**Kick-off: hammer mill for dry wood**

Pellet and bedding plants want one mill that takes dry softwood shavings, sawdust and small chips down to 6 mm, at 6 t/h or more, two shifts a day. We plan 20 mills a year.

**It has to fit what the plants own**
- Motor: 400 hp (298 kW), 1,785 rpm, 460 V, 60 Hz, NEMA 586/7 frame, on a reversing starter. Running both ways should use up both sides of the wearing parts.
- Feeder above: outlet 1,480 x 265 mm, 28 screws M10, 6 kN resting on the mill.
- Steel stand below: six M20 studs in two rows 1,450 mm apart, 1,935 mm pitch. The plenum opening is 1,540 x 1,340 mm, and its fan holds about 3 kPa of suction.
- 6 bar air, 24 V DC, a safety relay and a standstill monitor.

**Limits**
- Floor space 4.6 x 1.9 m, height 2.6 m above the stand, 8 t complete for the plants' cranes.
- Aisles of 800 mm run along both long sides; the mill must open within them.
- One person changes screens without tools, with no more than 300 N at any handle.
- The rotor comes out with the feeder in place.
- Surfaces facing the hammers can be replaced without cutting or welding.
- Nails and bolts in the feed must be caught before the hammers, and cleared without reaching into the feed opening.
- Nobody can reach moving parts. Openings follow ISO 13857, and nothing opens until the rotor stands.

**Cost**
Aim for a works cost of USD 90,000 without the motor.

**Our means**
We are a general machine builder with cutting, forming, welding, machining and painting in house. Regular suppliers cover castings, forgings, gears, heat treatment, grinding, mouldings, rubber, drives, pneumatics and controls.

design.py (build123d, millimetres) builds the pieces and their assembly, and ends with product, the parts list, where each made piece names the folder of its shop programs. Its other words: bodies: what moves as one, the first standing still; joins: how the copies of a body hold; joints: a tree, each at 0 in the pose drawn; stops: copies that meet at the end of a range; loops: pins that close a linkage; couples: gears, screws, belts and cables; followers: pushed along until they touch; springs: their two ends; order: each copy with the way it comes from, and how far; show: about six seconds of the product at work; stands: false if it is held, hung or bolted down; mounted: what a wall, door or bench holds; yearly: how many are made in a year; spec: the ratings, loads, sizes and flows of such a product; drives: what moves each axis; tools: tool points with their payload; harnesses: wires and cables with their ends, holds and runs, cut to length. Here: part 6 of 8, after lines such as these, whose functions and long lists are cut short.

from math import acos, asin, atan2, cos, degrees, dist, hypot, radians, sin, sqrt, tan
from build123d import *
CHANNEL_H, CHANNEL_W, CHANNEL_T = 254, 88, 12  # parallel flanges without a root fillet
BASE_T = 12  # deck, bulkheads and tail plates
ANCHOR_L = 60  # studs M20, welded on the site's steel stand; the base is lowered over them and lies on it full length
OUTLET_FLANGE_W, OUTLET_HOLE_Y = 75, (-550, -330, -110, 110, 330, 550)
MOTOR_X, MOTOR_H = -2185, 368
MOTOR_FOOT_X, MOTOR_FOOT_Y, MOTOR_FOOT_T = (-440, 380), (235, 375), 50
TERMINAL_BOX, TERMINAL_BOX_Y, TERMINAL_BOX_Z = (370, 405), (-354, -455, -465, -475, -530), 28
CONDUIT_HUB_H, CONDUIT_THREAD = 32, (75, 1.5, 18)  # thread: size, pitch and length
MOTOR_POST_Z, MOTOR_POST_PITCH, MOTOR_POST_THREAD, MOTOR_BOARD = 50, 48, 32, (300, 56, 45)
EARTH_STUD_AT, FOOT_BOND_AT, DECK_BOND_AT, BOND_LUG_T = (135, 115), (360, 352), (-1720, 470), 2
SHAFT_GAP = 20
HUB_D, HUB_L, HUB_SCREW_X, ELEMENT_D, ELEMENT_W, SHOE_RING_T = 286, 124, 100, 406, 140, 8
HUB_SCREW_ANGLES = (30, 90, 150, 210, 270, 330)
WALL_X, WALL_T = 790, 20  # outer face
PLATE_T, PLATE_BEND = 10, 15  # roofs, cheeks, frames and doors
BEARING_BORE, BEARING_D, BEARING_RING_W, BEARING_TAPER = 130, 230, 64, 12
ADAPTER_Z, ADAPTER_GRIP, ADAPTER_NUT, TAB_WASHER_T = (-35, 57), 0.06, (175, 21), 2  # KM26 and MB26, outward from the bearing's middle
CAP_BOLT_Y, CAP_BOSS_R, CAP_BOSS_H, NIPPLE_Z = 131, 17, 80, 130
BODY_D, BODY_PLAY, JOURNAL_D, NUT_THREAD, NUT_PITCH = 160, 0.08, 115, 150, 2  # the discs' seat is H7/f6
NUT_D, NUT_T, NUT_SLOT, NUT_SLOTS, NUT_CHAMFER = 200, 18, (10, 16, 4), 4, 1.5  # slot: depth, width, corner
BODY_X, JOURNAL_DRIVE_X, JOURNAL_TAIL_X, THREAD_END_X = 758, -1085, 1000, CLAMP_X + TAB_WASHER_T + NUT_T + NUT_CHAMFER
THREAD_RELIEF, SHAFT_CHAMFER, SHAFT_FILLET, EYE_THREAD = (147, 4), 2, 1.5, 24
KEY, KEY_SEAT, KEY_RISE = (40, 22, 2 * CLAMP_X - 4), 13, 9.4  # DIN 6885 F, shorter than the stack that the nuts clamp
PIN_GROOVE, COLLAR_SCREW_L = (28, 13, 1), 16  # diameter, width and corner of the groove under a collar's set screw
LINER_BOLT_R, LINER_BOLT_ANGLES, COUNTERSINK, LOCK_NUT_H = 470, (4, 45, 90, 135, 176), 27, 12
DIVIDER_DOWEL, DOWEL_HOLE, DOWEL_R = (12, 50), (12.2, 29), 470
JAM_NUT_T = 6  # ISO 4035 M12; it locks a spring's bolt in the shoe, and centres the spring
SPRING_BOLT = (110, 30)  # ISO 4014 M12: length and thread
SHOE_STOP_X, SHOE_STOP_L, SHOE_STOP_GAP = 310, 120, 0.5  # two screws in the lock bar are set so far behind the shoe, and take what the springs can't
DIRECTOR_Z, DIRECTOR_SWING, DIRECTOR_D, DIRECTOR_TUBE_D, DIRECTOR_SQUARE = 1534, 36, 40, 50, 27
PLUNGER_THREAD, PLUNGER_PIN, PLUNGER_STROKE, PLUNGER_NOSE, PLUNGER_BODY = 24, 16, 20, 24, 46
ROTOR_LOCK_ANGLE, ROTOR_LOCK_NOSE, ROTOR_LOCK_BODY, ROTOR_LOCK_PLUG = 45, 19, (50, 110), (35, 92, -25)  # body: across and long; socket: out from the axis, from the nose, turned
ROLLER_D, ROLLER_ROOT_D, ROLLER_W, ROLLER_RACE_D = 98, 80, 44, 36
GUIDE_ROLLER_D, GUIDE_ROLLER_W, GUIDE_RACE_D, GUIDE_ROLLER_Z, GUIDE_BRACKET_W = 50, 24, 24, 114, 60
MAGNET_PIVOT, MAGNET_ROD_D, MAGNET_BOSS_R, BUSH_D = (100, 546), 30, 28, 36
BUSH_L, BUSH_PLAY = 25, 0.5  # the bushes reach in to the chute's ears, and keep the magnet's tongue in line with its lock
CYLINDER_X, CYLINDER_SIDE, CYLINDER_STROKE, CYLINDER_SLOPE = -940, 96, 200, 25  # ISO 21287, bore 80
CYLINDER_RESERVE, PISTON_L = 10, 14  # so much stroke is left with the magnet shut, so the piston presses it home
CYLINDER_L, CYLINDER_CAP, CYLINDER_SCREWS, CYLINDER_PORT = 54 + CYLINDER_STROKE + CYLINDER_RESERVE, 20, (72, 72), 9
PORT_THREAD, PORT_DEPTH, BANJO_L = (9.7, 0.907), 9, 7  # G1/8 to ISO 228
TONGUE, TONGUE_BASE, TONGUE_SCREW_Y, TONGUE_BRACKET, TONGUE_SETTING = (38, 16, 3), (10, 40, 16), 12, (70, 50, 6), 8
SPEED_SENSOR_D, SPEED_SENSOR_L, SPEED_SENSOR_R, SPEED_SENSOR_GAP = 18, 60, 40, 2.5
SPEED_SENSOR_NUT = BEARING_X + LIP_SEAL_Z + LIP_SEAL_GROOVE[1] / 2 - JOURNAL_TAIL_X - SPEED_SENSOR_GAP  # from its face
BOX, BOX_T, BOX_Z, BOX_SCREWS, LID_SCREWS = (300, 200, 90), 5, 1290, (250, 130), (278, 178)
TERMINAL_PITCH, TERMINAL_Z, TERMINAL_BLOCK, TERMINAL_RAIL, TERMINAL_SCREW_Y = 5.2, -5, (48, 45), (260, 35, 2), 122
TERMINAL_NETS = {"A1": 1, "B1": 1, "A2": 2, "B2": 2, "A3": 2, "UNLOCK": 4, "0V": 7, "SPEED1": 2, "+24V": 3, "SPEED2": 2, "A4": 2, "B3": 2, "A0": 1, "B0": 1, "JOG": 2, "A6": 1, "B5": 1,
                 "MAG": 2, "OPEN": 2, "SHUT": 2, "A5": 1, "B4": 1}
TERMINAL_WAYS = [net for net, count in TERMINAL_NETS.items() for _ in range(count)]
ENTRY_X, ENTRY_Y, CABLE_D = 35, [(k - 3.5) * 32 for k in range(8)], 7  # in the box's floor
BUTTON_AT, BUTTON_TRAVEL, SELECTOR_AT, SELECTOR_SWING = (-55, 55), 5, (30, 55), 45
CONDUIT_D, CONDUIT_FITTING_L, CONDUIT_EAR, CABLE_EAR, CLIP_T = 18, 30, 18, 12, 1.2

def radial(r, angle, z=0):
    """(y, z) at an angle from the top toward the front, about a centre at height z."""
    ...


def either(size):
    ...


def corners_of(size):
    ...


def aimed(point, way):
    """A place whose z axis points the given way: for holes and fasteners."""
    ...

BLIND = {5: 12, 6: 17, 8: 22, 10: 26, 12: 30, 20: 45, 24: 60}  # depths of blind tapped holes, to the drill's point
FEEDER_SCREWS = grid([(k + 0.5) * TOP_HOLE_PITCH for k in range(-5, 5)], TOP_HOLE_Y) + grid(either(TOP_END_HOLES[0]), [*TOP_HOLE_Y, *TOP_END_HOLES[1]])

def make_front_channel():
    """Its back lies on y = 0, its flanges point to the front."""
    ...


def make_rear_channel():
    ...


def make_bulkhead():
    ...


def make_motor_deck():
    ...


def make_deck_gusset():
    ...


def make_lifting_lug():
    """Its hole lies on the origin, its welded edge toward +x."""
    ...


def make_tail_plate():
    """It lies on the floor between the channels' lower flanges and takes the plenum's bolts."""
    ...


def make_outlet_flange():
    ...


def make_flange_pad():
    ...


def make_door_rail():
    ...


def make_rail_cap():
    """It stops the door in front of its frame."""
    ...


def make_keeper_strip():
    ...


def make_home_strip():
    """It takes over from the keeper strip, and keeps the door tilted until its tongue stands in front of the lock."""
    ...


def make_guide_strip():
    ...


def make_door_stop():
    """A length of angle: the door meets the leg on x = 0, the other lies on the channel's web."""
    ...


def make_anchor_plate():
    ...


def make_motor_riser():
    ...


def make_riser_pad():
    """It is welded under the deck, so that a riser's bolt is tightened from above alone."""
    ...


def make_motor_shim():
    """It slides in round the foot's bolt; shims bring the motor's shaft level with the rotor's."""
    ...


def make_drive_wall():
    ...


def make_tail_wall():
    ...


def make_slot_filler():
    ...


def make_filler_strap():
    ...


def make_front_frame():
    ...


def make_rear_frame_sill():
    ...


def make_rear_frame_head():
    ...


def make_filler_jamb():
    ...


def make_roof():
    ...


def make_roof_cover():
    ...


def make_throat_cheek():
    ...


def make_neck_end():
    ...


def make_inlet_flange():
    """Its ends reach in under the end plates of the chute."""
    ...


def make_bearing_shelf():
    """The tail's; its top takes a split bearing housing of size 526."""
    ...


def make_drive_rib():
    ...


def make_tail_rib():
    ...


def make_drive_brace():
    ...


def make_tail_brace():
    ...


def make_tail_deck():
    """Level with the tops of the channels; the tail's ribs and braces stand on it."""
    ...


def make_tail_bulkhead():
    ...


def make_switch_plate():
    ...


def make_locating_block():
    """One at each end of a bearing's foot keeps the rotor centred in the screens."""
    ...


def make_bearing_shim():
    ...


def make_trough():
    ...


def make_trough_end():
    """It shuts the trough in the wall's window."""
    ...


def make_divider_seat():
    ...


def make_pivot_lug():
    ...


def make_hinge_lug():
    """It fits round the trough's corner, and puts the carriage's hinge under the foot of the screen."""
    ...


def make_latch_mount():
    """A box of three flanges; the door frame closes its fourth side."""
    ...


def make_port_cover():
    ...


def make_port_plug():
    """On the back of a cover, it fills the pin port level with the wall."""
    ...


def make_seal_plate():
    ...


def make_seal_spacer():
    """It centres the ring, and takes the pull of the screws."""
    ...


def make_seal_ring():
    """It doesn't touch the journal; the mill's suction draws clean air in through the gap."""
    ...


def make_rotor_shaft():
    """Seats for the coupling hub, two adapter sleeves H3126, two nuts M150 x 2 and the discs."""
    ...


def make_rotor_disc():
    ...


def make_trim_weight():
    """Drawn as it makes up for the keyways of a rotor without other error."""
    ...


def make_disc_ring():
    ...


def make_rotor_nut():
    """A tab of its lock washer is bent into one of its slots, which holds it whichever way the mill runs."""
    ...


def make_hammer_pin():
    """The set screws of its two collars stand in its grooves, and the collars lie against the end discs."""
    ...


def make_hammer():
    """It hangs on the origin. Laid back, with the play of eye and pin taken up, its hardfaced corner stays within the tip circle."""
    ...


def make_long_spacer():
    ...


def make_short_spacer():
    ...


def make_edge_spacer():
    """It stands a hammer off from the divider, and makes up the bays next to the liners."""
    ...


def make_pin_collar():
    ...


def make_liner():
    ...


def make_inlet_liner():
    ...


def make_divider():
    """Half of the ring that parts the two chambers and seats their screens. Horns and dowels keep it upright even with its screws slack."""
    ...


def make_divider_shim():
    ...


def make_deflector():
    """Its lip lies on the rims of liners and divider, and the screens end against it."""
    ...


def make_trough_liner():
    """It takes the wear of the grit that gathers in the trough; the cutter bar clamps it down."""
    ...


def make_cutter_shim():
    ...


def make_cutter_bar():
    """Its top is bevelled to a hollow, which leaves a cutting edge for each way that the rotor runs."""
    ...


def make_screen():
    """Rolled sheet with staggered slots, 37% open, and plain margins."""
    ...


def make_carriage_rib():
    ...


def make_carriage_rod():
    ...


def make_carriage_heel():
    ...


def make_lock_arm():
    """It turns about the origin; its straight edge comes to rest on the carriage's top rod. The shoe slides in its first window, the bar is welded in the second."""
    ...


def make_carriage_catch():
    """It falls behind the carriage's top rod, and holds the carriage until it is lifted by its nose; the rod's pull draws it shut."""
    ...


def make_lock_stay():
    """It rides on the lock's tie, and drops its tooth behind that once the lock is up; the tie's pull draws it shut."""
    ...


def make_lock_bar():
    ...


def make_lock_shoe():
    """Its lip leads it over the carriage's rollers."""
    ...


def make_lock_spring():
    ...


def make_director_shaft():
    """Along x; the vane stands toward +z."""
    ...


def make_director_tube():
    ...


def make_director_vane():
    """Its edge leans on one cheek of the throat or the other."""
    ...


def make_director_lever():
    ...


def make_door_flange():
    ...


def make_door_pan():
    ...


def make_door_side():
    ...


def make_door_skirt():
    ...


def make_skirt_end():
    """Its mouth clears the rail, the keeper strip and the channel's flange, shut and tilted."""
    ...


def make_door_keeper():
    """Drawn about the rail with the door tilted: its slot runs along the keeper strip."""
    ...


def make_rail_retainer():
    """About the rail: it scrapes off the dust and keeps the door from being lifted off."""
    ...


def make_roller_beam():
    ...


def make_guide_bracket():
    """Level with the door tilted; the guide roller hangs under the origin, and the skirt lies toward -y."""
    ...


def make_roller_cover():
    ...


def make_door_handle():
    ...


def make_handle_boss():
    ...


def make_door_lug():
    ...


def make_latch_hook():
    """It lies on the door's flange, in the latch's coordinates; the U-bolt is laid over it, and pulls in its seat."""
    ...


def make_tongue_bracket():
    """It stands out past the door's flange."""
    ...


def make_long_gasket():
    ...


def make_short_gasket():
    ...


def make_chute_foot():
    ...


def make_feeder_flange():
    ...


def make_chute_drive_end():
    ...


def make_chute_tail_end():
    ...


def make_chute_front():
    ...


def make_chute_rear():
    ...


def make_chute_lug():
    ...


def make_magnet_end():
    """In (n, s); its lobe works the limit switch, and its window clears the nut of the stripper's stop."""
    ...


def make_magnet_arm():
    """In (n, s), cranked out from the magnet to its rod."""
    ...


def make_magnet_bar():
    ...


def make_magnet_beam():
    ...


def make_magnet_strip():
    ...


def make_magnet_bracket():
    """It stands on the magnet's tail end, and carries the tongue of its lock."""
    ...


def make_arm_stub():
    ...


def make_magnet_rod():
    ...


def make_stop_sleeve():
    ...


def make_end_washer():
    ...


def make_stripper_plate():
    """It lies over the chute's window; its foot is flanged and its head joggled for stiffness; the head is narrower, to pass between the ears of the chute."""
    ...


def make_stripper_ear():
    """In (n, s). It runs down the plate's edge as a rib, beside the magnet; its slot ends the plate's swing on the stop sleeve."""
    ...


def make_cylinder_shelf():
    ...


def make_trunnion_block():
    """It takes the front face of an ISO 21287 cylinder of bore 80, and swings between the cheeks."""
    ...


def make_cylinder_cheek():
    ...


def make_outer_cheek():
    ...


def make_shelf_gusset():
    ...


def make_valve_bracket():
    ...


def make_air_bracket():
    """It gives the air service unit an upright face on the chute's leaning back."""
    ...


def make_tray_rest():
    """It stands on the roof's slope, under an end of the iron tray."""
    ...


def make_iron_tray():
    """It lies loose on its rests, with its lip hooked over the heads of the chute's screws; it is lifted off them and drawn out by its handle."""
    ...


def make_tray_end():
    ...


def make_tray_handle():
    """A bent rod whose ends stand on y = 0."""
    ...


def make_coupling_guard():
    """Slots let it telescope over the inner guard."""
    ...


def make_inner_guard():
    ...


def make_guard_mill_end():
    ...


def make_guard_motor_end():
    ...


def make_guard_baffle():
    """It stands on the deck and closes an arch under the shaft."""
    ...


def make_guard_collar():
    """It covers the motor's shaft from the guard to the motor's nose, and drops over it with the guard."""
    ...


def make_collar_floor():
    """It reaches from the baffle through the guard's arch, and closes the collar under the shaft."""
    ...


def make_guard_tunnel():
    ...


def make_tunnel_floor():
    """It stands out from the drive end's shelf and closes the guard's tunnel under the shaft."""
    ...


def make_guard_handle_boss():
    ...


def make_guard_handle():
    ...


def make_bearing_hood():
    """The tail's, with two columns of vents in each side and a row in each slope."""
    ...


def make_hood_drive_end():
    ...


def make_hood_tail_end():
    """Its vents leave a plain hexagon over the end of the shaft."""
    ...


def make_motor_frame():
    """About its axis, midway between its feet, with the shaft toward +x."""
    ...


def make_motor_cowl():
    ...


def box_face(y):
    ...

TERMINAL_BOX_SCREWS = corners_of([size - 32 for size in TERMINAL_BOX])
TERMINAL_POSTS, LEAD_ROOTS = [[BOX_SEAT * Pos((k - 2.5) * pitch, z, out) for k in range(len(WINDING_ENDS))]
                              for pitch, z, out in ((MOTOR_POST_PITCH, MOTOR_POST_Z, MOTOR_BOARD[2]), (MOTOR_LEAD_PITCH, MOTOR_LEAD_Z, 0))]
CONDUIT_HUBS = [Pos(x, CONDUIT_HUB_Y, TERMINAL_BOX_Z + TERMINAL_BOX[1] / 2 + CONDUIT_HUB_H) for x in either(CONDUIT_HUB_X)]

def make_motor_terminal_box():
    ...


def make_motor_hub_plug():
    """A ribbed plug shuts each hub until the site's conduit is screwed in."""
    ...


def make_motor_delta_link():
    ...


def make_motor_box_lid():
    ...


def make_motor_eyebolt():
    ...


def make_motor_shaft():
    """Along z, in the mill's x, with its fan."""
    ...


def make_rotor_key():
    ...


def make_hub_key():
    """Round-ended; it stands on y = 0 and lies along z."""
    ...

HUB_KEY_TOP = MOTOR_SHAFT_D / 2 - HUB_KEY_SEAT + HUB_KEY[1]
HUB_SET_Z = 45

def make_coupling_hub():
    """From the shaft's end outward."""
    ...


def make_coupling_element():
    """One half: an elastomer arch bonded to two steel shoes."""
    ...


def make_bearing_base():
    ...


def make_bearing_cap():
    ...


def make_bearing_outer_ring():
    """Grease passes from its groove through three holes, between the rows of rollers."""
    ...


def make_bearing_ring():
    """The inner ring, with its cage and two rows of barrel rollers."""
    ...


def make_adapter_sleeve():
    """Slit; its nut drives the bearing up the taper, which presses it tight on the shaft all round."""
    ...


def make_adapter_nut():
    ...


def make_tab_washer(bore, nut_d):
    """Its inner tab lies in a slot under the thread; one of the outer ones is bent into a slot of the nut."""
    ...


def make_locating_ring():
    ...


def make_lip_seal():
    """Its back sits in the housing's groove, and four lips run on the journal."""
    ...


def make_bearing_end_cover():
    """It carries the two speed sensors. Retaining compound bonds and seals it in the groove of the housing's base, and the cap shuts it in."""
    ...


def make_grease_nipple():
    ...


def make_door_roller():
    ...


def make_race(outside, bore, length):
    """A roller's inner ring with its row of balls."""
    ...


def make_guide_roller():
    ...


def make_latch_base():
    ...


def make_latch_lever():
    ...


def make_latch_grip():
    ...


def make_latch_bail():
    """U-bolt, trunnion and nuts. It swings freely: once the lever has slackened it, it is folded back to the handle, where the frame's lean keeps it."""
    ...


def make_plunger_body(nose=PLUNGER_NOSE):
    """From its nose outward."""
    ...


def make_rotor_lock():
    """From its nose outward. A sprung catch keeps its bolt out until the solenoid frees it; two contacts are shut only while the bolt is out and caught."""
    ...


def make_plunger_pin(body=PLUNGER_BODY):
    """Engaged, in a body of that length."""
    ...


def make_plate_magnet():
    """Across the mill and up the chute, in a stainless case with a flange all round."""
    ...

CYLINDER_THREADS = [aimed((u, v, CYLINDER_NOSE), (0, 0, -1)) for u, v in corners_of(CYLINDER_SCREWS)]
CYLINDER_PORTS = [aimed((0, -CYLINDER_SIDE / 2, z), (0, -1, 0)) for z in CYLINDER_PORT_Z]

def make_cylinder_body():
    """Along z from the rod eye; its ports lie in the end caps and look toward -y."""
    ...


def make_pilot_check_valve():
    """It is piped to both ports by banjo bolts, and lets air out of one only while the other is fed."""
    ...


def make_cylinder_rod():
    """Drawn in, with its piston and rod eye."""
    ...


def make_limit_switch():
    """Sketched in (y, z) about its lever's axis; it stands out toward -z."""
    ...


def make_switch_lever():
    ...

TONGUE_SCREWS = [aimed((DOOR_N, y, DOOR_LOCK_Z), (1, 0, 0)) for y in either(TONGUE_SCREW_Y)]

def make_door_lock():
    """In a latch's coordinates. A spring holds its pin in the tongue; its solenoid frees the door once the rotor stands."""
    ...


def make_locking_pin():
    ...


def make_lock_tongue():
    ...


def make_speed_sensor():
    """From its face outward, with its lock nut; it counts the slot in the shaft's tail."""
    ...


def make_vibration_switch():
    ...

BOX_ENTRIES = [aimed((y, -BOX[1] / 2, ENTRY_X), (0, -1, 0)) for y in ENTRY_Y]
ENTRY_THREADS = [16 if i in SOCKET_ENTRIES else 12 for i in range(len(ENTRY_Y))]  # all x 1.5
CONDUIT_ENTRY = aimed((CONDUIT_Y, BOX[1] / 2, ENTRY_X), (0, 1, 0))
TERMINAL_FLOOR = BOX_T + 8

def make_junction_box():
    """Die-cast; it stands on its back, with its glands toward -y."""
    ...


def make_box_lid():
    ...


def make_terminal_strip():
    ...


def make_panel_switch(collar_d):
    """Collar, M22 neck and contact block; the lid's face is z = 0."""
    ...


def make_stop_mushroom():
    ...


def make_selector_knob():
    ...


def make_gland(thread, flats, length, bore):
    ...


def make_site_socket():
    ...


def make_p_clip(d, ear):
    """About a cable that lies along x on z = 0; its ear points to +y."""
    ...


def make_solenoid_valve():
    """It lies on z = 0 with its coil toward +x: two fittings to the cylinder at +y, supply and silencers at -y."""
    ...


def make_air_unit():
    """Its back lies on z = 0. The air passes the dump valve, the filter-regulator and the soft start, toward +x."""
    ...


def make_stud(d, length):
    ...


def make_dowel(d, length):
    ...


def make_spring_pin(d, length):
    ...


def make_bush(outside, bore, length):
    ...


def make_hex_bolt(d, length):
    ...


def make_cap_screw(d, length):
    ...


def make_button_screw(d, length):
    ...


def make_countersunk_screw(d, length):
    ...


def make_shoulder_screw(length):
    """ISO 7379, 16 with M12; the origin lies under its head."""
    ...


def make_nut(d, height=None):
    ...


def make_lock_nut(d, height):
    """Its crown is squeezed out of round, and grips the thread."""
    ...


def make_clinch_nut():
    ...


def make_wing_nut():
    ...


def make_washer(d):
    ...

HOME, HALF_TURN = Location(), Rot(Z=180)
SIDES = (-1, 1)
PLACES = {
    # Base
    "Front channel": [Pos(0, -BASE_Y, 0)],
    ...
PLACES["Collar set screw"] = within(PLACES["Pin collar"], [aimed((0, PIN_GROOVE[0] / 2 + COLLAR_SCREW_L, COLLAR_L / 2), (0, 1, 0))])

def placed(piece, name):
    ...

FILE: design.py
if __name__ == "__main__":
    assembly = Compound(children=[
        *placed(make_front_channel(), "Front channel"),  # Front channel
        *placed(make_rear_channel(), "Rear channel"),  # Rear channel
        *placed(make_bulkhead(), "Bulkhead"),  # Bulkhead
        *placed(make_motor_deck(), "Motor deck"),  # Motor deck
        *placed(make_deck_gusset(), "Deck gusset"),  # Deck gusset
        *placed(make_lifting_lug(), "Lifting lug"),  # Lifting lug
        *placed(make_tail_plate(), "Tail plate"),  # Tail plate
        *placed(make_outlet_flange(), "Outlet flange"),  # Outlet flange
        *placed(make_flange_pad(), "Flange pad"),  # Flange pad
        *placed(make_door_rail(), "Door rail"),  # Door rail
        *placed(make_keeper_strip(), "Keeper strip"),  # Keeper strip
        *placed(make_home_strip(), "Home strip"),  # Home strip
        *placed(make_guide_strip(), "Guide strip"),  # Guide strip
        *placed(make_door_stop(), "Door stop"),  # Door stop
        *placed(make_washer(10), "Stop washer"),  # Stop washer
        *placed(make_button_screw(10, 20), "Stop screw"),  # Stop screw
        *placed(make_rail_cap(), "Rail cap"),  # Rail cap
        *placed(make_hex_bolt(12, 30), "Rail cap screw"),  # Rail cap screw
        *placed(make_stud(20, ANCHOR_L), "Anchor stud"),  # Anchor stud
        *placed(make_anchor_plate(), "Anchor plate"),  # Anchor plate
        *placed(make_washer(20), "Anchor washer"),  # Anchor washer
        *placed(make_nut(20), "Anchor nut"),  # Anchor nut
        *placed(make_drive_wall(), "Drive wall"),  # Drive wall
        *placed(make_tail_wall(), "Tail wall"),  # Tail wall
        *placed(make_slot_filler(), "Slot filler"),  # Slot filler
        *placed(make_filler_strap(), "Filler strap"),  # Filler strap
        *placed(make_filler_jamb(), "Filler jamb"),  # Filler jamb
        *placed(make_hex_bolt(12, 25), "Strap screw"),  # Strap screw
        *placed(make_front_frame(), "Front frame"),  # Front frame
        *placed(make_rear_frame_sill(), "Rear frame sill"),  # Rear frame sill
        *placed(make_rear_frame_head(), "Rear frame head"),  # Rear frame head
        *placed(make_roof(), "Roof"),  # Roof
        *placed(make_roof_cover(), "Roof cover"),  # Roof cover
        *placed(make_stud(10, 30), "Roof stud"),  # Roof stud
        *placed(make_wing_nut(), "Wing nut"),  # Wing nut
        *placed(make_throat_cheek(), "Throat cheek"),  # Throat cheek
        *placed(make_neck_end(), "Neck end"),  # Neck end
        *placed(make_inlet_flange(), "Inlet flange"),  # Inlet flange
        *placed(make_bearing_shelf(), "Bearing shelf"),  # Bearing shelf
        *placed(make_drive_rib(), "Drive rib"),  # Drive rib
        *placed(make_tail_rib(), "Tail rib"),  # Tail rib
        *placed(make_drive_brace(), "Drive brace"),  # Drive brace
        *placed(make_tail_brace(), "Tail brace"),  # Tail brace
        *placed(make_tail_deck(), "Tail deck"),  # Tail deck
        *placed(make_tail_bulkhead(), "Tail bulkhead"),  # Tail bulkhead
        *placed(make_switch_plate(), "Switch plate"),  # Switch plate
        *placed(make_trough(), "Trough"),  # Trough
        *placed(make_trough_end(), "Trough end"),  # Trough end
        *placed(make_divider_seat(), "Divider seat"),  # Divider seat
        *placed(make_hinge_lug(), "Hinge lug"),  # Hinge lug
        *placed(make_pivot_lug(), "Pivot lug"),  # Pivot lug
        *placed(make_latch_mount(), "Latch mount"),  # Latch mount
        *placed(make_port_cover(), "Port cover"),  # Port cover
        *placed(make_port_plug(), "Port plug"),  # Port plug
        *placed(make_hex_bolt(10, 20), "Port screw"),  # Port screw
        *placed(make_seal_plate(), "Seal plate"),  # Seal plate
        *placed(make_seal_ring(), "Seal ring"),  # Seal ring
        *placed(make_seal_spacer(), "Seal spacer"),  # Seal spacer
        *placed(make_hex_bolt(10, 30), "Seal screw"),  # Seal screw
        *placed(make_rotor_shaft(), "Rotor shaft"),  # Rotor shaft
        *placed(make_rotor_key(), "Rotor key"),  # Rotor key
        *placed(make_cap_screw(12, 25), "Key screw"),  # Key screw
        *placed(make_rotor_disc(), "Rotor disc"),  # Rotor disc
        *placed(make_disc_ring(), "Disc ring"),  # Disc ring
        *placed(make_trim_weight(), "Trim weight"),  # Trim weight
        *placed(make_rotor_nut(), "Rotor nut"),  # Rotor nut
        *placed(make_tab_washer(NUT_THREAD, NUT_D), "Rotor lock washer"),  # Rotor lock washer
        *placed(make_hammer_pin(), "Hammer pin"),  # Hammer pin
        *placed(make_hammer(), "Hammer"),  # Hammer
        *placed(make_long_spacer(), "Long spacer"),  # Long spacer
        *placed(make_short_spacer(), "Short spacer"),  # Short spacer
        *placed(make_edge_spacer(), "Edge spacer"),  # Edge spacer
        *placed(make_pin_collar(), "Pin collar"),  # Pin collar
        *placed(make_stud(10, COLLAR_SCREW_L), "Collar set screw"),  # Collar set screw
        *placed(make_bearing_shim(), "Bearing shim"),  # Bearing shim
        *placed(make_bearing_base(), "Bearing base"),  # Bearing base
        *placed(make_bearing_cap(), "Bearing cap"),  # Bearing cap
        *placed(make_hex_bolt(20, 110), "Cap bolt"),  # Cap bolt
        *placed(make_grease_nipple(), "Grease nipple"),  # Grease nipple
        *placed(make_bearing_outer_ring(), "Bearing outer ring"),  # Bearing outer ring
        *placed(make_bearing_ring(), "Bearing ring"),  # Bearing ring
        *placed(make_adapter_sleeve(), "Adapter sleeve"),  # Adapter sleeve
        *placed(make_tab_washer(BEARING_BORE, ADAPTER_NUT[0]), "Tab washer"),  # Tab washer
        *placed(make_adapter_nut(), "Adapter nut"),  # Adapter nut
        *placed(make_locating_ring(), "Locating ring"),  # Locating ring
        *placed(make_lip_seal(), "Lip seal"),  # Lip seal
        *placed(make_bearing_end_cover(), "Bearing end cover"),  # Bearing end cover
        *placed(make_locating_block(), "Locating block"),  # Locating block
        *placed(make_cap_screw(10, 35), "Block screw"),  # Block screw
        *placed(make_washer(24), "Bearing washer"),  # Bearing washer
        *placed(make_hex_bolt(24, 160), "Bearing bolt"),  # Bearing bolt
        *placed(make_nut(24), "Bearing nut"),  # Bearing nut
        *placed(make_motor_riser(), "Motor riser"),  # Motor riser
        *placed(make_washer(24), "Riser washer"),  # Riser washer
        *placed(make_hex_bolt(24, 55), "Riser bolt"),  # Riser bolt
        *placed(make_riser_pad(), "Riser pad"),  # Riser pad
        *placed(make_motor_shim(), "Motor shim"),  # Motor shim
        *placed(make_motor_frame(), "Motor frame"),  # Motor frame
        *placed(make_motor_cowl(), "Motor cowl"),  # Motor cowl
        *placed(make_motor_terminal_box(), "Motor terminal box"),  # Motor terminal box
        *placed(make_motor_hub_plug(), "Motor hub plug"),  # Motor hub plug
        *placed(make_motor_delta_link(), "Motor delta link"),  # Motor delta link
        *placed(make_hex_bolt(16, 35), "Terminal bolt"),  # Terminal bolt
        *placed(make_motor_box_lid(), "Motor box lid"),  # Motor box lid
        *placed(make_hex_bolt(10, 25), "Motor lid screw"),  # Motor lid screw
        *placed(make_motor_eyebolt(), "Motor eyebolt"),  # Motor eyebolt
        *placed(make_motor_shaft(), "Motor shaft"),  # Motor shaft
        *placed(make_washer(24), "Motor washer"),  # Motor washer
        *placed(make_hex_bolt(24, 90), "Motor bolt"),  # Motor bolt
        *placed(make_nut(24), "Motor nut"),  # Motor nut
        *placed(make_hex_bolt(10, 16), "Earth screw"),  # Earth screw
        *placed(make_hub_key(), "Hub key"),  # Hub key
        *placed(make_coupling_hub(), "Coupling hub"),  # Coupling hub
        *placed(make_stud(12, 20), "Hub set screw"),  # Hub set screw
        *placed(make_coupling_element(), "Coupling element"),  # Coupling element
        *placed(make_cap_screw(16, 30), "Element screw"),  # Element screw
        *placed(make_liner(), "Liner"),  # Liner
        *placed(make_inlet_liner(), "Inlet liner"),  # Inlet liner
        *placed(make_countersunk_screw(12, 50), "Liner bolt"),  # Liner bolt
        *placed(make_lock_nut(12, LOCK_NUT_H), "Liner nut"),  # Liner nut
        *placed(make_divider(), "Divider"),  # Divider
        *placed(make_divider_shim(), "Divider shim"),  # Divider shim
        *placed(make_dowel(*DIVIDER_DOWEL), "Divider dowel"),  # Divider dowel
        *placed(make_washer(12), "Divider washer"),  # Divider washer
        *placed(make_hex_bolt(12, 80), "Divider bolt"),  # Divider bolt
        *placed(make_deflector(), "Deflector"),  # Deflector
        *placed(make_hex_bolt(12, 20), "Deflector screw"),  # Deflector screw
        *placed(make_hex_bolt(12, 30), "Divider screw"),  # Divider screw
        *placed(make_cutter_bar(), "Cutter bar"),  # Cutter bar
        *placed(make_cutter_shim(), "Cutter shim"),  # Cutter shim
        *placed(make_trough_liner(), "Trough liner"),  # Trough liner
        *placed(make_washer(12), "Cutter washer"),  # Cutter washer
        *placed(make_hex_bolt(12, 35), "Cutter bolt"),  # Cutter bolt
        *placed(make_screen(), "Screen"),  # Screen
        *placed(make_carriage_rib(), "Carriage rib"),  # Carriage rib
        *placed(make_carriage_rod(), "Carriage rod"),  # Carriage rod
        *placed(make_carriage_heel(), "Carriage heel"),  # Carriage heel
        *placed(make_guide_roller(), "Lock roller"),  # Lock roller
        *placed(make_race(GUIDE_RACE_D, 12.1, GUIDE_ROLLER_W + 2), "Lock roller race"),  # Lock roller race
        *placed(make_hex_bolt(12, 55), "Lock roller bolt"),  # Lock roller bolt
        *placed(make_lock_nut(12, LOCK_NUT_H), "Lock roller nut"),  # Lock roller nut
        *placed(make_carriage_catch(), "Carriage catch"),  # Carriage catch
        *placed(make_lock_stay(), "Lock stay"),  # Lock stay
        *placed(make_lock_arm(), "Lock arm"),  # Lock arm
        *placed(make_carriage_rod(), "Lock handle"),  # Lock handle
        *placed(make_carriage_rod(), "Lock tie"),  # Lock tie
        *placed(make_lock_bar(), "Lock bar"),  # Lock bar
        *placed(make_lock_shoe(), "Lock shoe"),  # Lock shoe
        *placed(make_lock_spring(), "Lock spring"),  # Lock spring
        *placed(make_hex_bolt(12, SPRING_BOLT[0]), "Spring bolt"),  # Spring bolt
        *placed(make_nut(12, JAM_NUT_T), "Jam nut"),  # Jam nut
        *placed(make_hex_bolt(12, SHOE_STOP_L), "Shoe stop screw"),  # Shoe stop screw
        *placed(make_nut(12), "Shoe stop nut"),  # Shoe stop nut
        *placed(make_shoulder_screw(12), "Pivot screw"),  # Pivot screw
        *placed(make_director_shaft(), "Director shaft"),  # Director shaft
        *placed(make_director_tube(), "Director tube"),  # Director tube
        *placed(make_director_vane(), "Director vane"),  # Director vane
        *placed(make_spring_pin(10, DIRECTOR_TUBE_D), "Director pin"),  # Director pin
        *placed(make_director_lever(), "Director lever"),  # Director lever
        *placed(make_end_washer(), "End washer"),  # End washer
        *placed(make_hex_bolt(12, 25), "End screw"),  # End screw
        *placed(make_plunger_body(), "Plunger body"),  # Plunger body
        *placed(make_plunger_pin(), "Plunger pin"),  # Plunger pin
        *placed(make_rotor_lock(), "Rotor lock"),  # Rotor lock
        *placed(make_plunger_pin(ROTOR_LOCK_BODY[1]), "Rotor lock pin"),  # Rotor lock pin
        *placed(make_door_flange(), "Door flange"),  # Door flange
        *placed(make_long_gasket(), "Long gasket"),  # Long gasket
        *placed(make_short_gasket(), "Short gasket"),  # Short gasket
        *placed(make_door_pan(), "Door pan"),  # Door pan
        *placed(make_door_side(), "Door side"),  # Door side
        *placed(make_door_skirt(), "Door skirt"),  # Door skirt
        *placed(make_skirt_end(), "Skirt end"),  # Skirt end
        *placed(make_door_keeper(), "Door keeper"),  # Door keeper
        *placed(make_rail_retainer(), "Rail retainer"),  # Rail retainer
        *placed(make_roller_beam(), "Roller beam"),  # Roller beam
        *placed(make_door_roller(), "Door roller"),  # Door roller
        *placed(make_race(ROLLER_RACE_D, 16.1, ROLLER_W + 2), "Door roller race"),  # Door roller race

        *placed(make_hex_bolt(16, 60), "Roller bolt"),  # Roller bolt
        *placed(make_guide_bracket(), "Guide bracket"),  # Guide bracket
        *placed(make_guide_roller(), "Guide roller"),  # Guide roller
        *placed(make_race(GUIDE_RACE_D, 12.1, GUIDE_ROLLER_W + 2), "Guide roller race"),  # Guide roller race
        *placed(make_hex_bolt(12, 40), "Guide bolt"),  # Guide bolt
        *placed(make_roller_cover(), "Roller cover"),  # Roller cover
        *placed(make_hex_bolt(8, 12), "Cover screw"),  # Cover screw
        *placed(make_door_handle(), "Door handle"),  # Door handle
        *placed(make_handle_boss(), "Handle boss"),  # Handle boss
        *placed(make_door_lug(), "Door lug"),  # Door lug
        *placed(make_latch_hook(), "Latch hook"),  # Latch hook
        *placed(make_latch_base(), "Latch base"),  # Latch base
        *placed(make_latch_lever(), "Latch lever"),  # Latch lever
        *placed(make_latch_grip(), "Latch grip"),  # Latch grip
        *placed(make_latch_bail(), "Latch bail"),  # Latch bail
        *placed(make_cap_screw(6, 10), "Latch screw"),  # Latch screw
        *placed(make_door_lock(), "Door lock"),  # Door lock
        *placed(make_locking_pin(), "Locking pin"),  # Locking pin
        *placed(make_tongue_bracket(), "Tongue bracket"),  # Tongue bracket
        *placed(make_lock_tongue(), "Lock tongue"),  # Lock tongue
        *placed(make_washer(5), "Tongue washer"),  # Tongue washer
        *placed(make_cap_screw(5, 16), "Tongue screw"),  # Tongue screw
        *placed(make_chute_foot(), "Chute foot"),  # Chute foot
        *placed(make_hex_bolt(10, 16), "Chute screw"),  # Chute screw
        *placed(make_feeder_flange(), "Feeder flange"),  # Feeder flange
        *placed(make_chute_drive_end(), "Chute drive end"),  # Chute drive end
        *placed(make_chute_tail_end(), "Chute tail end"),  # Chute tail end
        *placed(make_chute_front(), "Chute front"),  # Chute front
        *placed(make_chute_rear(), "Chute rear"),  # Chute rear
        *placed(make_chute_lug(), "Chute lug"),  # Chute lug
        *placed(make_magnet_end(), "Magnet end"),  # Magnet end
        *placed(make_magnet_arm(), "Magnet arm"),  # Magnet arm
        *placed(make_bush(BUSH_D + 0.04, MAGNET_ROD_D, BUSH_L), "Arm bush"),  # Arm bush
        *placed(make_arm_stub(), "Arm stub"),  # Arm stub
        *placed(make_magnet_beam(), "Magnet beam"),  # Magnet beam
        *placed(make_magnet_bar(), "Magnet bar"),  # Magnet bar
        *placed(make_magnet_bracket(), "Magnet bracket"),  # Magnet bracket
        *placed(make_plate_magnet(), "Plate magnet"),  # Plate magnet
        *placed(make_magnet_strip(), "Magnet strip"),  # Magnet strip
        *placed(make_button_screw(10, 25), "Magnet screw"),  # Magnet screw
        *placed(make_magnet_rod(), "Magnet rod"),  # Magnet rod
        *placed(make_stop_sleeve(), "Stop sleeve"),  # Stop sleeve
        *placed(make_button_screw(10, 30), "Sleeve screw"),  # Sleeve screw
        *placed(make_nut(10), "Sleeve nut"),  # Sleeve nut
        *placed(make_stripper_plate(), "Stripper plate"),  # Stripper plate
        *placed(make_stripper_ear(), "Stripper ear"),  # Stripper ear
        *placed(make_cylinder_shelf(), "Cylinder shelf"),  # Cylinder shelf
        *placed(make_cylinder_cheek(), "Cylinder cheek"),  # Cylinder cheek
        *placed(make_outer_cheek(), "Outer cheek"),  # Outer cheek
        *placed(make_hex_bolt(8, 25), "Cheek screw"),  # Cheek screw
        *placed(make_shelf_gusset(), "Shelf gusset"),  # Shelf gusset
        *placed(make_cylinder_body(), "Cylinder body"),  # Cylinder body
        *placed(make_cylinder_rod(), "Cylinder rod"),  # Cylinder rod
        *placed(make_pilot_check_valve(), "Pilot check valve"),  # Pilot check valve
        *placed(make_trunnion_block(), "Trunnion block"),  # Trunnion block
        *placed(make_cap_screw(10, 40), "Cylinder screw"),  # Cylinder screw
        *placed(make_shoulder_screw(12), "Trunnion screw"),  # Trunnion screw
        *placed(make_shoulder_screw(25), "Rod eye screw"),  # Rod eye screw
        *placed(make_limit_switch(), "Limit switch"),  # Limit switch
        *placed(make_switch_lever(), "Switch lever"),  # Switch lever
        *placed(make_cap_screw(5, 40), "Switch screw"),  # Switch screw
        *placed(make_tray_rest(), "Tray rest"),  # Tray rest
        *placed(make_iron_tray(), "Iron tray"),  # Iron tray
        *placed(make_tray_end(), "Tray end"),  # Tray end
        *placed(make_tray_handle(), "Tray handle"),  # Tray handle
        *placed(make_coupling_guard(), "Coupling guard"),  # Coupling guard
        *placed(make_inner_guard(), "Inner guard"),  # Inner guard
        *placed(make_guard_mill_end(), "Guard mill end"),  # Guard mill end
        *placed(make_guard_motor_end(), "Guard motor end"),  # Guard motor end
        *placed(make_guard_collar(), "Guard collar"),  # Guard collar
        *placed(make_collar_floor(), "Collar floor"),  # Collar floor
        *placed(make_guard_tunnel(), "Guard tunnel"),  # Guard tunnel
        *placed(make_tunnel_floor(), "Tunnel floor"),  # Tunnel floor
        *placed(make_guard_handle_boss(), "Guard handle boss"),  # Guard handle boss
        *placed(make_guard_handle(), "Guard handle"),  # Guard handle
        *placed(make_washer(6), "Guard washer"),  # Guard washer
        *placed(make_hex_bolt(6, 12), "Guard screw"),  # Guard screw
        *placed(make_hex_bolt(10, 16), "Guard foot screw"),  # Guard foot screw
        *placed(make_guard_baffle(), "Guard baffle"),  # Guard baffle
        *placed(make_hex_bolt(10, 16), "Baffle screw"),  # Baffle screw
        *placed(make_bearing_hood(), "Bearing hood"),  # Bearing hood
        *placed(make_hood_drive_end(), "Hood drive end"),  # Hood drive end
        *placed(make_hood_tail_end(), "Hood tail end"),  # Hood tail end
        *placed(make_hex_bolt(8, 16), "Hood screw"),  # Hood screw
        *placed(make_vibration_switch(), "Vibration switch"),  # Vibration switch
        *placed(make_hex_bolt(8, 25), "Vibration switch screw"),  # Vibration switch screw
        *placed(make_speed_sensor(), "Speed sensor"),  # Speed sensor
        *placed(make_clinch_nut(), "Clinch nut"),  # Clinch nut
        *placed(make_junction_box(), "Junction box"),  # Junction box
        *placed(make_cap_screw(6, 16), "Box screw"),  # Box screw
        *placed(make_terminal_strip(), "Terminal strip"),  # Terminal strip
        *placed(make_cap_screw(5, 8), "Strip screw"),  # Strip screw
        *placed(make_gland(12, 15, 22, 7.4), "Cable gland"),  # Cable gland
        *placed(make_site_socket(), "Site socket"),  # Site socket
        *placed(make_gland(25, 30, CONDUIT_FITTING_L, CONDUIT_D), "Conduit fitting"),  # Conduit fitting
        *placed(make_box_lid(), "Box lid"),  # Box lid
        *placed(make_cap_screw(5, 16), "Lid screw"),  # Lid screw
        *placed(make_panel_switch(60), "Stop button"),  # Stop button
        *placed(make_stop_mushroom(), "Stop mushroom"),  # Stop mushroom
        *placed(make_panel_switch(36), "Magnet selector"),  # Magnet selector
        *placed(make_selector_knob(), "Selector knob"),  # Selector knob
        *placed(make_p_clip(CONDUIT_D, CONDUIT_EAR), "Conduit clip"),  # Conduit clip
        *placed(make_p_clip(CABLE_D, CABLE_EAR), "Cable clip"),  # Cable clip
        *placed(make_cap_screw(5, 8), "Clip screw"),  # Clip screw
        *placed(make_valve_bracket(), "Valve bracket"),  # Valve bracket
        *placed(make_solenoid_valve(), "Solenoid valve"),  # Solenoid valve
        *placed(make_cap_screw(4, 30), "Valve screw"),  # Valve screw
        *placed(make_air_bracket(), "Air bracket"),  # Air bracket
        *placed(make_air_unit(), "Air service unit"),  # Air service unit
        *placed(make_cap_screw(5, 8), "Air unit screw"),  # Air unit screw
    ])


# ==== The product ====
WHITE, YELLOW, GREEN, BLUE, SLATE, BARE = "#d6d9d5 paint", "#d9b113 paint", "#3c9a32 paint", "#3a4a66 paint", "#4b555c paint", "blackened steel"
MADE = {
    ("mild steel S235", WHITE): [
        "Front channel", "Rear channel", "Bulkhead", "Motor deck", "Deck gusset", "Rail cap", "Tail plate", "Tail deck", "Tail bulkhead", "Switch plate", "Tunnel floor", "Outlet flange", "Keeper strip", "Home strip", "Door stop", "Motor riser", "Riser pad",
        "Filler strap", "Filler jamb", "Front frame", "Rear frame sill", "Rear frame head", "Roof", "Roof cover", "Neck end", "Inlet flange", "Trough", "Trough end", "Divider seat", "Latch mount",
        "Port cover", "Port plug", "Seal plate", "Seal spacer", "Valve bracket", "Air bracket", "Director lever", "End washer", "Door flange", "Door pan", "Door side", "Door skirt", "Skirt end", "Door keeper", "Rail retainer", "Roller beam",
        "Guide bracket", "Roller cover", "Door handle", "Handle boss", "Latch hook", "Tongue bracket", "Chute foot", "Feeder flange", "Chute drive end", "Chute tail end", "Chute front",
        "Chute rear", "Chute lug", "Magnet end", "Magnet bracket", "Arm stub", "Magnet bar", "Magnet strip", "Magnet rod", "Cylinder shelf", "Cylinder cheek", "Outer cheek", "Trunnion block", "Shelf gusset", "Tray rest", "Iron tray", "Tray end", "Tray handle"],
    ("structural steel S355", WHITE): [
        "Drive wall", "Tail wall", "Slot filler", "Throat cheek", "Bearing shelf", "Drive rib", "Tail rib", "Drive brace", "Tail brace", "Hinge lug", "Pivot lug", "Lifting lug", "Door lug", "Magnet arm", "Magnet beam"],
    ("mild steel S235", YELLOW): [
        "Coupling guard", "Inner guard", "Guard mill end", "Guard motor end", "Guard baffle", "Guard collar", "Collar floor", "Guard tunnel", "Guard handle boss", "Guard handle", "Bearing hood", "Hood drive end", "Hood tail end"],
    ("mild steel S235", BARE): ["Anchor plate", "Locating block", "Bearing end cover", "Long spacer", "Short spacer", "Edge spacer", "Pin collar", "Stop sleeve"],
    ("mild steel S235", "steel"): ["Disc ring", "Trim weight", "Director tube"],
    ("mild steel S235", "#6b7072 steel"): ["Guide strip", "Flange pad"],
    ("structural steel S355", "#403d3c steel"): ["Door rail"],
    ("structural steel S355", "steel"): ["Rotor disc", "Screen", "Director vane"],
    ("structural steel S355", GREEN): ["Carriage rib", "Carriage rod", "Carriage heel", "Carriage catch", "Lock arm", "Lock handle", "Lock tie", "Lock bar", "Lock shoe", "Lock stay"],
    ("wear steel 450 HB", GREEN): ["Liner", "Inlet liner", "Divider", "Deflector"],
    ("wear steel 450 HB", "steel"): ["Cutter bar", "Trough liner"],
    ("alloy steel 42CrMo4", "steel"): ["Rotor shaft", "Hammer pin"],
    ("steel C45", "steel"): ["Rotor nut", "Director shaft"],
    ("wear steel 450 HB", "#4a4c4e steel"): ["Hammer"],
    ("stainless steel 304", WHITE): ["Stripper plate", "Stripper ear"],
    ("stainless steel 304", "stainless steel"): ["Motor shim", "Bearing shim", "Cutter shim", "Divider shim"],
    ("spring steel", GREEN): ["Lock spring"],
    ("foam", "black rubber"): ["Long gasket", "Short gasket"],
    ("PTFE", "white plastic"): ["Seal ring"],
}
STANDARD = {
    "ISO4017 M6x12": ["Guard screw"], "ISO4017 M8x12": ["Cover screw"], "ISO4017 M8x16": ["Hood screw"], "ISO4017 M8x25": ["Vibration switch screw", "Cheek screw"], "ISO4017 M10x16": ["Chute screw", "Guard foot screw", "Baffle screw", "Earth screw"], "ISO4017 M10x20": ["Port screw"],
    "ISO4017 M10x25": ["Motor lid screw"], "ISO4017 M10x30": ["Seal screw"], "ISO4017 M12x25": ["Strap screw", "End screw"],
    "ISO4017 M12x30": ["Rail cap screw"], "ISO4017 M12x35": ["Cutter bolt"], "ISO4017 M12x40": ["Guide bolt"], "ISO4017 M12x55": ["Lock roller bolt"], "ISO4017 M12x80": ["Divider bolt"], "ISO4017 M12x120": ["Shoe stop screw"],
    "ISO4017 M16x35": ["Terminal bolt"], "ISO4017 M16x60": ["Roller bolt"], "ISO4017 M20x110": ["Cap bolt"], "ISO4017 M24x55": ["Riser bolt"], "ISO4017 M24x90": ["Motor bolt"], "ISO4017 M24x160": ["Bearing bolt"],
    "ISO4762 M4x30": ["Valve screw"], "ISO4762 M5x8": ["Strip screw", "Clip screw", "Air unit screw"], "ISO4762 M5x16": ["Lid screw", "Tongue screw"], "ISO4762 M5x40": ["Switch screw"],
    "ISO4762 M6x16": ["Box screw"], "GLAND M12": ["Cable gland"], "ISO4762 M6x10": ["Latch screw"], "ISO4762 M10x35": ["Block screw"], "ISO4762 M10x40": ["Cylinder screw"], "ISO4762 M12x25": ["Key screw"], "ISO4762 M16x30": ["Element screw"], "ISO10642 M12x50": ["Liner bolt"],
    "ISO7380 M10x20": ["Stop screw"], "ISO7380 M10x25": ["Magnet screw"], "ISO7380 M10x30": ["Sleeve screw"],
    "ISO4026 M10x16": ["Collar set screw"], "ISO4026 M12x20": ["Hub set screw"],  # set with thread locker
    "ROD M10x30": ["Roof stud"], "DIN315 M10": ["Wing nut"], "CLINCH M5": ["Clinch nut"], "ISO2338 12x50": ["Divider dowel"],
    "ISO4032 M10": ["Sleeve nut"], "ISO4032 M12": ["Shoe stop nut"], "ISO4035 M12": ["Jam nut"], "ISO4032 M20": ["Anchor nut"], "ISO4032 M24": ["Bearing nut", "Motor nut"],
    "ISO7089 M5": ["Tongue washer"], "ISO7089 M10": ["Stop washer"], "ISO7089 M20": ["Anchor washer"], "ISO7089 M24": ["Bearing washer", "Motor washer", "Riser washer"],
}


def unit(title, **parts):
    """A bought unit; each of its parts has a finish, a material and grams."""
    return {name.replace("_", " "): {"bought": title, "finish": finish, "material": material, "grams": grams} for name, (finish, material, grams) in parts.items()}


def thread(d, pitch, place, length, male=False):
    """It runs from a place toward that place's -z."""
    return {"male": male, "d": d, "pitch": pitch, "from": point(place), "to": point(place, (0, 0, -length))}


def point(place, local=(0, 0, 0)):
    return [round(v, 3) for v in (place * Pos(*local)).position]


def way(place, local=(0, 0, 1)):
    return [round(v, 5) + 0.0 for v in (place * Pos(*local)).position - place.position]


PIECES = {
    **{name: {"folder": name.lower().replace(" ", "_"), "material": material, "finish": finish} for (material, finish), names in MADE.items() for name in names},
    **{name: {"bought": size} for size, names in STANDARD.items() for name in names},
    **unit("TEFC induction motor NEMA 586/7, 298 kW 460 V 60 Hz 1785 rpm", Motor_frame=(SLATE, "cast iron", 1734000), Motor_cowl=("#56656c paint", "steel", 27000),
           Motor_terminal_box=(SLATE, "cast iron", 45000), Motor_box_lid=(SLATE, "cast iron", 10000), Motor_hub_plug=(SLATE, "PA6", 250), Motor_delta_link=("copper", "copper", 70),
           Motor_eyebolt=("#5d6060 paint", "steel", 2000), Motor_shaft=("steel", "steel", 132000)),
    **unit("split elastomer coupling, 406 across, 4460 N m, bores 98.4", Coupling_hub=("steel", "cast iron", 31000), Coupling_element=("#d9641e plastic", "polyurethane", 7500)),
    **unit("base of a split plummer block 526", Bearing_base=(BLUE, "cast iron", 25000)),
    **unit("cap of a split plummer block 526", Bearing_cap=(BLUE, "cast iron", 11000)),
    **unit("spherical roller bearing 22226 K C3", Bearing_outer_ring=("steel", "steel", 4300), Bearing_ring=("steel", "steel", 6700)),
    **unit("adapter sleeve H3126", Adapter_sleeve=("steel", "steel", 2300)),
    **unit("lock nut KM26, M130 x 2", Adapter_nut=("steel", "steel", 1250)),
    **unit("lock washer MB26", Tab_washer=("steel", "steel", 120)),
    **unit("lock washer MB30", Rotor_lock_washer=("steel", "steel", 155)),
    **unit("locating ring 230 x 13", Locating_ring=("steel", "steel", 560)),
    **unit("split four-lip seal for a plummer block 526, shaft 115, to 13 m/s", Lip_seal=("black rubber", "TPE", 65)),
    **unit("grease nipple DIN 71412 A, M10 x 1", Grease_nipple=("zinc steel", "steel", 7)),
    **unit("concave track roller 98 x 44, sealed ball bearing, bore 16", Door_roller=("steel", "steel", 1700), Door_roller_race=("steel", "steel", 350)),
    **unit("yoke track roller 50 x 24, sealed ball bearing, bore 12", Guide_roller=("steel", "steel", 240), Guide_roller_race=("steel", "steel", 110),
           Lock_roller=("steel", "steel", 240), Lock_roller_race=("steel", "steel", 110)),
    **unit("pull-action toggle latch with U-bolt, holds 8.9 kN", Latch_base=("zinc steel", "steel", 260), Latch_lever=("zinc steel", "steel", 250),
           Latch_grip=("#b3202c plastic", "PVC", 17), Latch_bail=("zinc steel", "steel", 220)),
    **unit("index plunger M24 x 2, pin 16, with spring and rest position", Plunger_body=(BARE, "steel", 140), Plunger_pin=("black plastic", "steel", 170)),
    **unit("safety locking bolt M24 x 2, pin 16, with a detent at each end, solenoid release 24 V DC 6 W and two positive-break contacts", Rotor_lock=("#e0c020 paint", "steel", 750),
           Rotor_lock_pin=("#b3202c plastic", "steel", 280)),
    **unit("ceramic plate magnet 1444 x 218 x 87 in a stainless case", Plate_magnet=("#77736f steel", "stainless steel 304", 140000)),
    **unit(f"air cylinder ISO 21287, bore 80, stroke {CYLINDER_STROKE + CYLINDER_RESERVE}, 6 bar, with rod eye 16 and a dual pilot check valve piped on", Cylinder_body=("aluminium", "aluminium", 2500),
           Cylinder_rod=("steel", "steel", 1200), Pilot_check_valve=("aluminium", "aluminium", 190)),
    **unit("limit switch with roller lever, 24 V DC 3 A", Limit_switch=("#39505f paint", "zinc", 420), Switch_lever=("zinc steel", "steel", 60)),
    **unit("solenoid guard lock with tongue, spring to lock, two positive-break contacts, 24 V DC 6 W, holds 2 kN", Door_lock=("#e0c020 plastic", "PBT", 480), Locking_pin=("steel", "steel", 3),
           Lock_tongue=("stainless steel", "stainless steel 304", 60)),
    **unit("inductive sensor M18 x 1, flush, range 5, 24 V DC, 1 kHz", Speed_sensor=("nickel", "brass", 60)),
    **unit("vibration switch, 24 V DC 3 A", Vibration_switch=("#b3202c paint", "aluminium", 2000)),
    **unit("die-cast enclosure 300 x 200 x 95 with lid, IP66", Junction_box=("#a9adae paint", "aluminium", 1950), Box_lid=("#a9adae paint", "aluminium", 790)),
    **unit(f"terminal strip, {len(TERMINAL_WAYS)} ways 2.5 mm2 with {sum(count > 1 for count in TERMINAL_NETS.values())} plug-in bridges, on a 35 top-hat rail", Terminal_strip=("grey plastic", "PA6", 520)),
    **unit("emergency stop button 22, latching, three positive-break contacts, 24 V DC 3 A", Stop_button=("#e0c020 plastic", "PA6", 45), Stop_mushroom=("#b3202c plastic", "PA6", 15)),
    **unit("selector switch 22, three positions, spring return to the middle, 24 V DC 3 A", Magnet_selector=("black plastic", "PA6", 45), Selector_knob=("black plastic", "PA6", 8)),
    **unit("panel socket M12, 8 poles, with leads: inlet of the 24 V DC supply", Site_socket=("nickel", "brass", 25)),
    **unit("conduit fitting M25", Conduit_fitting=("nickel", "brass", 100)),
    **unit("P-clip 18", Conduit_clip=("zinc steel", "steel", 9)),
    **unit("P-clip 7", Cable_clip=("zinc steel", "steel", 5)),
    **unit("5/3 solenoid valve G1/4, centre exhausted, both coils at one end, 24 V DC 3 W, with leads, push-in fittings 8 and throttling silencers", Solenoid_valve=("#33363a paint", "aluminium", 300)),
    **unit("air service unit G1/4: lockable dump valve, filter-regulator with gauge and soft start, push-in fittings 8", Air_service_unit=("#8f9498 paint", "aluminium", 750)),
    **unit(f"parallel key DIN 6885 F {KEY[0]} x {KEY[1]}, cut to {KEY[2]:g}", Rotor_key=("steel", "steel", 10500)),
    **unit("slotted spring pin ISO 8752 10 x 50", Director_pin=(BARE, "spring steel", 19)),
    **unit("hexagon bolt ISO 4014 M12 x 110, 8.8", Spring_bolt=("zinc steel", "steel", 110)),
    **unit("weld stud ISO 13918 RD M20 x 60", Anchor_stud=("steel", "steel", 125)),
    **unit("all-metal lock nut DIN 980 V M12", Liner_nut=(WHITE, "steel", 16), Lock_roller_nut=("zinc steel", "steel", 16)),
    **unit("wedge-locking washer pair DIN 25201 M12", Cutter_washer=("zinc steel", "steel", 3), Divider_washer=("zinc steel", "steel", 3)),
    **unit("hexagon screw ISO 4017 M12 x 20, 8.8, with locking adhesive to DIN 267-27", Deflector_screw=("zinc steel", "steel", 32)),
    **unit("hexagon screw ISO 4017 M12 x 30, 8.8, with locking adhesive to DIN 267-27", Divider_screw=("zinc steel", "steel", 39)),
    **unit("thick washer DIN 7349 M6", Guard_washer=("zinc steel", "steel", 5)),
    **unit("square key 25.4 x 120", Hub_key=("steel", "steel", 580)),
    **unit("sintered bronze bush 30 x 36 x 25", Arm_bush=("bronze", "sintered bronze", 52)),
    **unit("shoulder screw ISO 7379 16 x 12, M12", Pivot_screw=(BARE, "steel", 70)),
    **unit("shoulder screw ISO 7379 16 x 12, M12, zinc plated", Trunnion_screw=("zinc steel", "steel", 70)),
    **unit("shoulder screw ISO 7379 16 x 25, M12, zinc plated", Rod_eye_screw=("zinc steel", "steel", 90)),
}
for finish, names in {WHITE: ("Cover screw", "Liner bolt"), SLATE: ("Motor lid screw",), "zinc steel": ("Stop screw", "Latch screw", "Magnet screw")}.items():
    for name in names:
        PIECES[name]["finish"] = finish
PIECES["Lock handle"]["folder"] = PIECES["Lock tie"]["folder"] = PIECES["Carriage rod"]["folder"]
for name, threads in {
    "Rotor shaft": [thread(NUT_THREAD, NUT_PITCH, aimed((0, 0, side * THREAD_END_X), (0, 0, side)), THREAD_END_X - BODY_X - THREAD_RELIEF[1], True) for side in SIDES],
    "Adapter sleeve": [thread(BEARING_BORE, 2, Pos(0, 0, ADAPTER_Z[1]), ADAPTER_Z[1] - BEARING_RING_W / 2, True)],
    "Adapter nut": [thread(BEARING_BORE, 2, Pos(0, 0, ADAPTER_NUT[1]), ADAPTER_NUT[1])],
    "Bearing base": [thread(20, 2.5, Pos(0, y, 0), BLIND[20] - 5) for y in either(CAP_BOLT_Y)],
    "Bearing cap": [thread(10, 1, Pos(0, 0, NIPPLE_Z), 8)],
    "Grease nipple": [thread(10, 1, HOME, 5.5, True)],
    "Rotor nut": [thread(NUT_THREAD, NUT_PITCH, Pos(0, 0, NUT_T), NUT_T)],
    "Coupling hub": [thread(12, 1.75, aimed((0, 90, HUB_SET_Z), (0, 1, 0)), 90 - HUB_KEY_TOP),
                     *[thread(16, 2, aimed((*radial(HUB_D / 2, a), HUB_SCREW_X - SHAFT_GAP / 2), (*radial(1, a), 0)), 30) for a in HUB_SCREW_ANGLES]],
    "Junction box": [*[thread(d, 1.5, place, BOX_T) for place, d in zip(BOX_ENTRIES, ENTRY_THREADS)], thread(25, 1.5, CONDUIT_ENTRY, BOX_T), *[thread(5, 0.8, Pos(u, v, BOX[2]), 14) for u, v in corners_of(LID_SCREWS)],
                     *[thread(5, 0.8, Pos(y, TERMINAL_Z, TERMINAL_FLOOR), 9) for y in either(TERMINAL_SCREW_Y)]],
    "Motor frame": [thread(10, 1.5, Pos(*FOOT_BOND_AT, MOTOR_FOOT_T - MOTOR_H), BLIND[10] - 5)],
    "Motor terminal box": [*[thread(10, 1.5, box_face(TERMINAL_BOX_Y[2]).location * Pos(u, v), 18) for u, v in TERMINAL_BOX_SCREWS], *[thread(*CONDUIT_THREAD[:2], hub, CONDUIT_HUB_H) for hub in CONDUIT_HUBS],
                           *[thread(16, 2, post, MOTOR_POST_THREAD) for post in TERMINAL_POSTS]],
    "Motor hub plug": [thread(*CONDUIT_THREAD[:2], HOME, CONDUIT_THREAD[2], True)],
    "Box lid": [thread(22, 1, Pos(*at, BOX_T), BOX_T) for at in (BUTTON_AT, SELECTOR_AT)],
    **{name: [thread(22, 1, HOME, 8, True)] for name in ("Stop button", "Magnet selector")},
    "Conduit fitting": [thread(25, 1.5, HOME, 8, True)],
    "Site socket": [thread(16, 1.5, HOME, 8, True)],
    "Speed sensor": [thread(SPEED_SENSOR_D, 1, Pos(0, 0, SPEED_SENSOR_NUT), SPEED_SENSOR_NUT, True)],
    "Lock tongue": [thread(5, 0.8, place, TONGUE_BASE[0]) for place in TONGUE_SCREWS],
    "Feeder flange": [thread(10, 1.5, Pos(x, y, PLATE_T), PLATE_T) for x, y in FEEDER_SCREWS],
    "Tail plate": [thread(12, 1.75, Pos(WALL_X + OUTLET_FLANGE_W / 2, y, BASE_T), BASE_T) for y in OUTLET_HOLE_Y],
    "Outlet flange": [thread(12, 1.75, Pos(0, y, BASE_T), BASE_T) for y in OUTLET_HOLE_Y],
    "Anchor stud": [thread(20, 2.5, HOME, ANCHOR_L - CHANNEL_T, True)],
    **{name: [thread(12, 1.75, Pos(0, 0, LOCK_NUT_H), LOCK_NUT_H)] for name in ("Liner nut", "Lock roller nut")},
    **{name: [thread(12, 1.75, HOME, length, True)] for name, length in (("Deflector screw", 20), ("Divider screw", 30))},
    "Spring bolt": [thread(12, 1.75, Pos(0, 0, SPRING_BOLT[1] - SPRING_BOLT[0]), SPRING_BOLT[1], True)],
    **{name: [thread(PLUNGER_THREAD, 2, Pos(0, 0, nose), nose, True)] for name, nose in (("Plunger body", PLUNGER_NOSE), ("Rotor lock", ROTOR_LOCK_NOSE))},
    "Cylinder body": [*[thread(10, 1.5, place, CYLINDER_CAP) for place in CYLINDER_THREADS], *[thread(*PORT_THREAD, place, PORT_DEPTH) for place in CYLINDER_PORTS]],
    "Pilot check valve": [thread(*PORT_THREAD, place, BANJO_L, True) for place in CYLINDER_PORTS],
    **{name: [thread(12, 1.75, Pos(0, 0, -length), 18, True)] for name, length in (("Pivot screw", 12), ("Trunnion screw", 12), ("Rod eye screw", 25))},
}.items():
    PIECES[name]["threads"] = threads


def every(*names):
    return [f"{name}-{i + 1}" for name in names for i in range(len(PLACES[name]))]


def share(k, count, *names):
    """The k-th of so many equal shares of each piece's copies."""
    return [copy for name in names for i, copy in enumerate(every(name)) if i * count // len(PLACES[name]) == k]


def paired(many, few, how="weld"):
    """Joins each copy of the first list to the copy that has the same share of the second."""
    return [[copy, few[i * len(few) // len(many)], how] for i, copy in enumerate(many)]


def welded(*chain):
    """Welds each piece's copies to those of the last piece named."""
    return [join for name in chain[:-1] for join in paired(every(name), every(chain[-1]))]
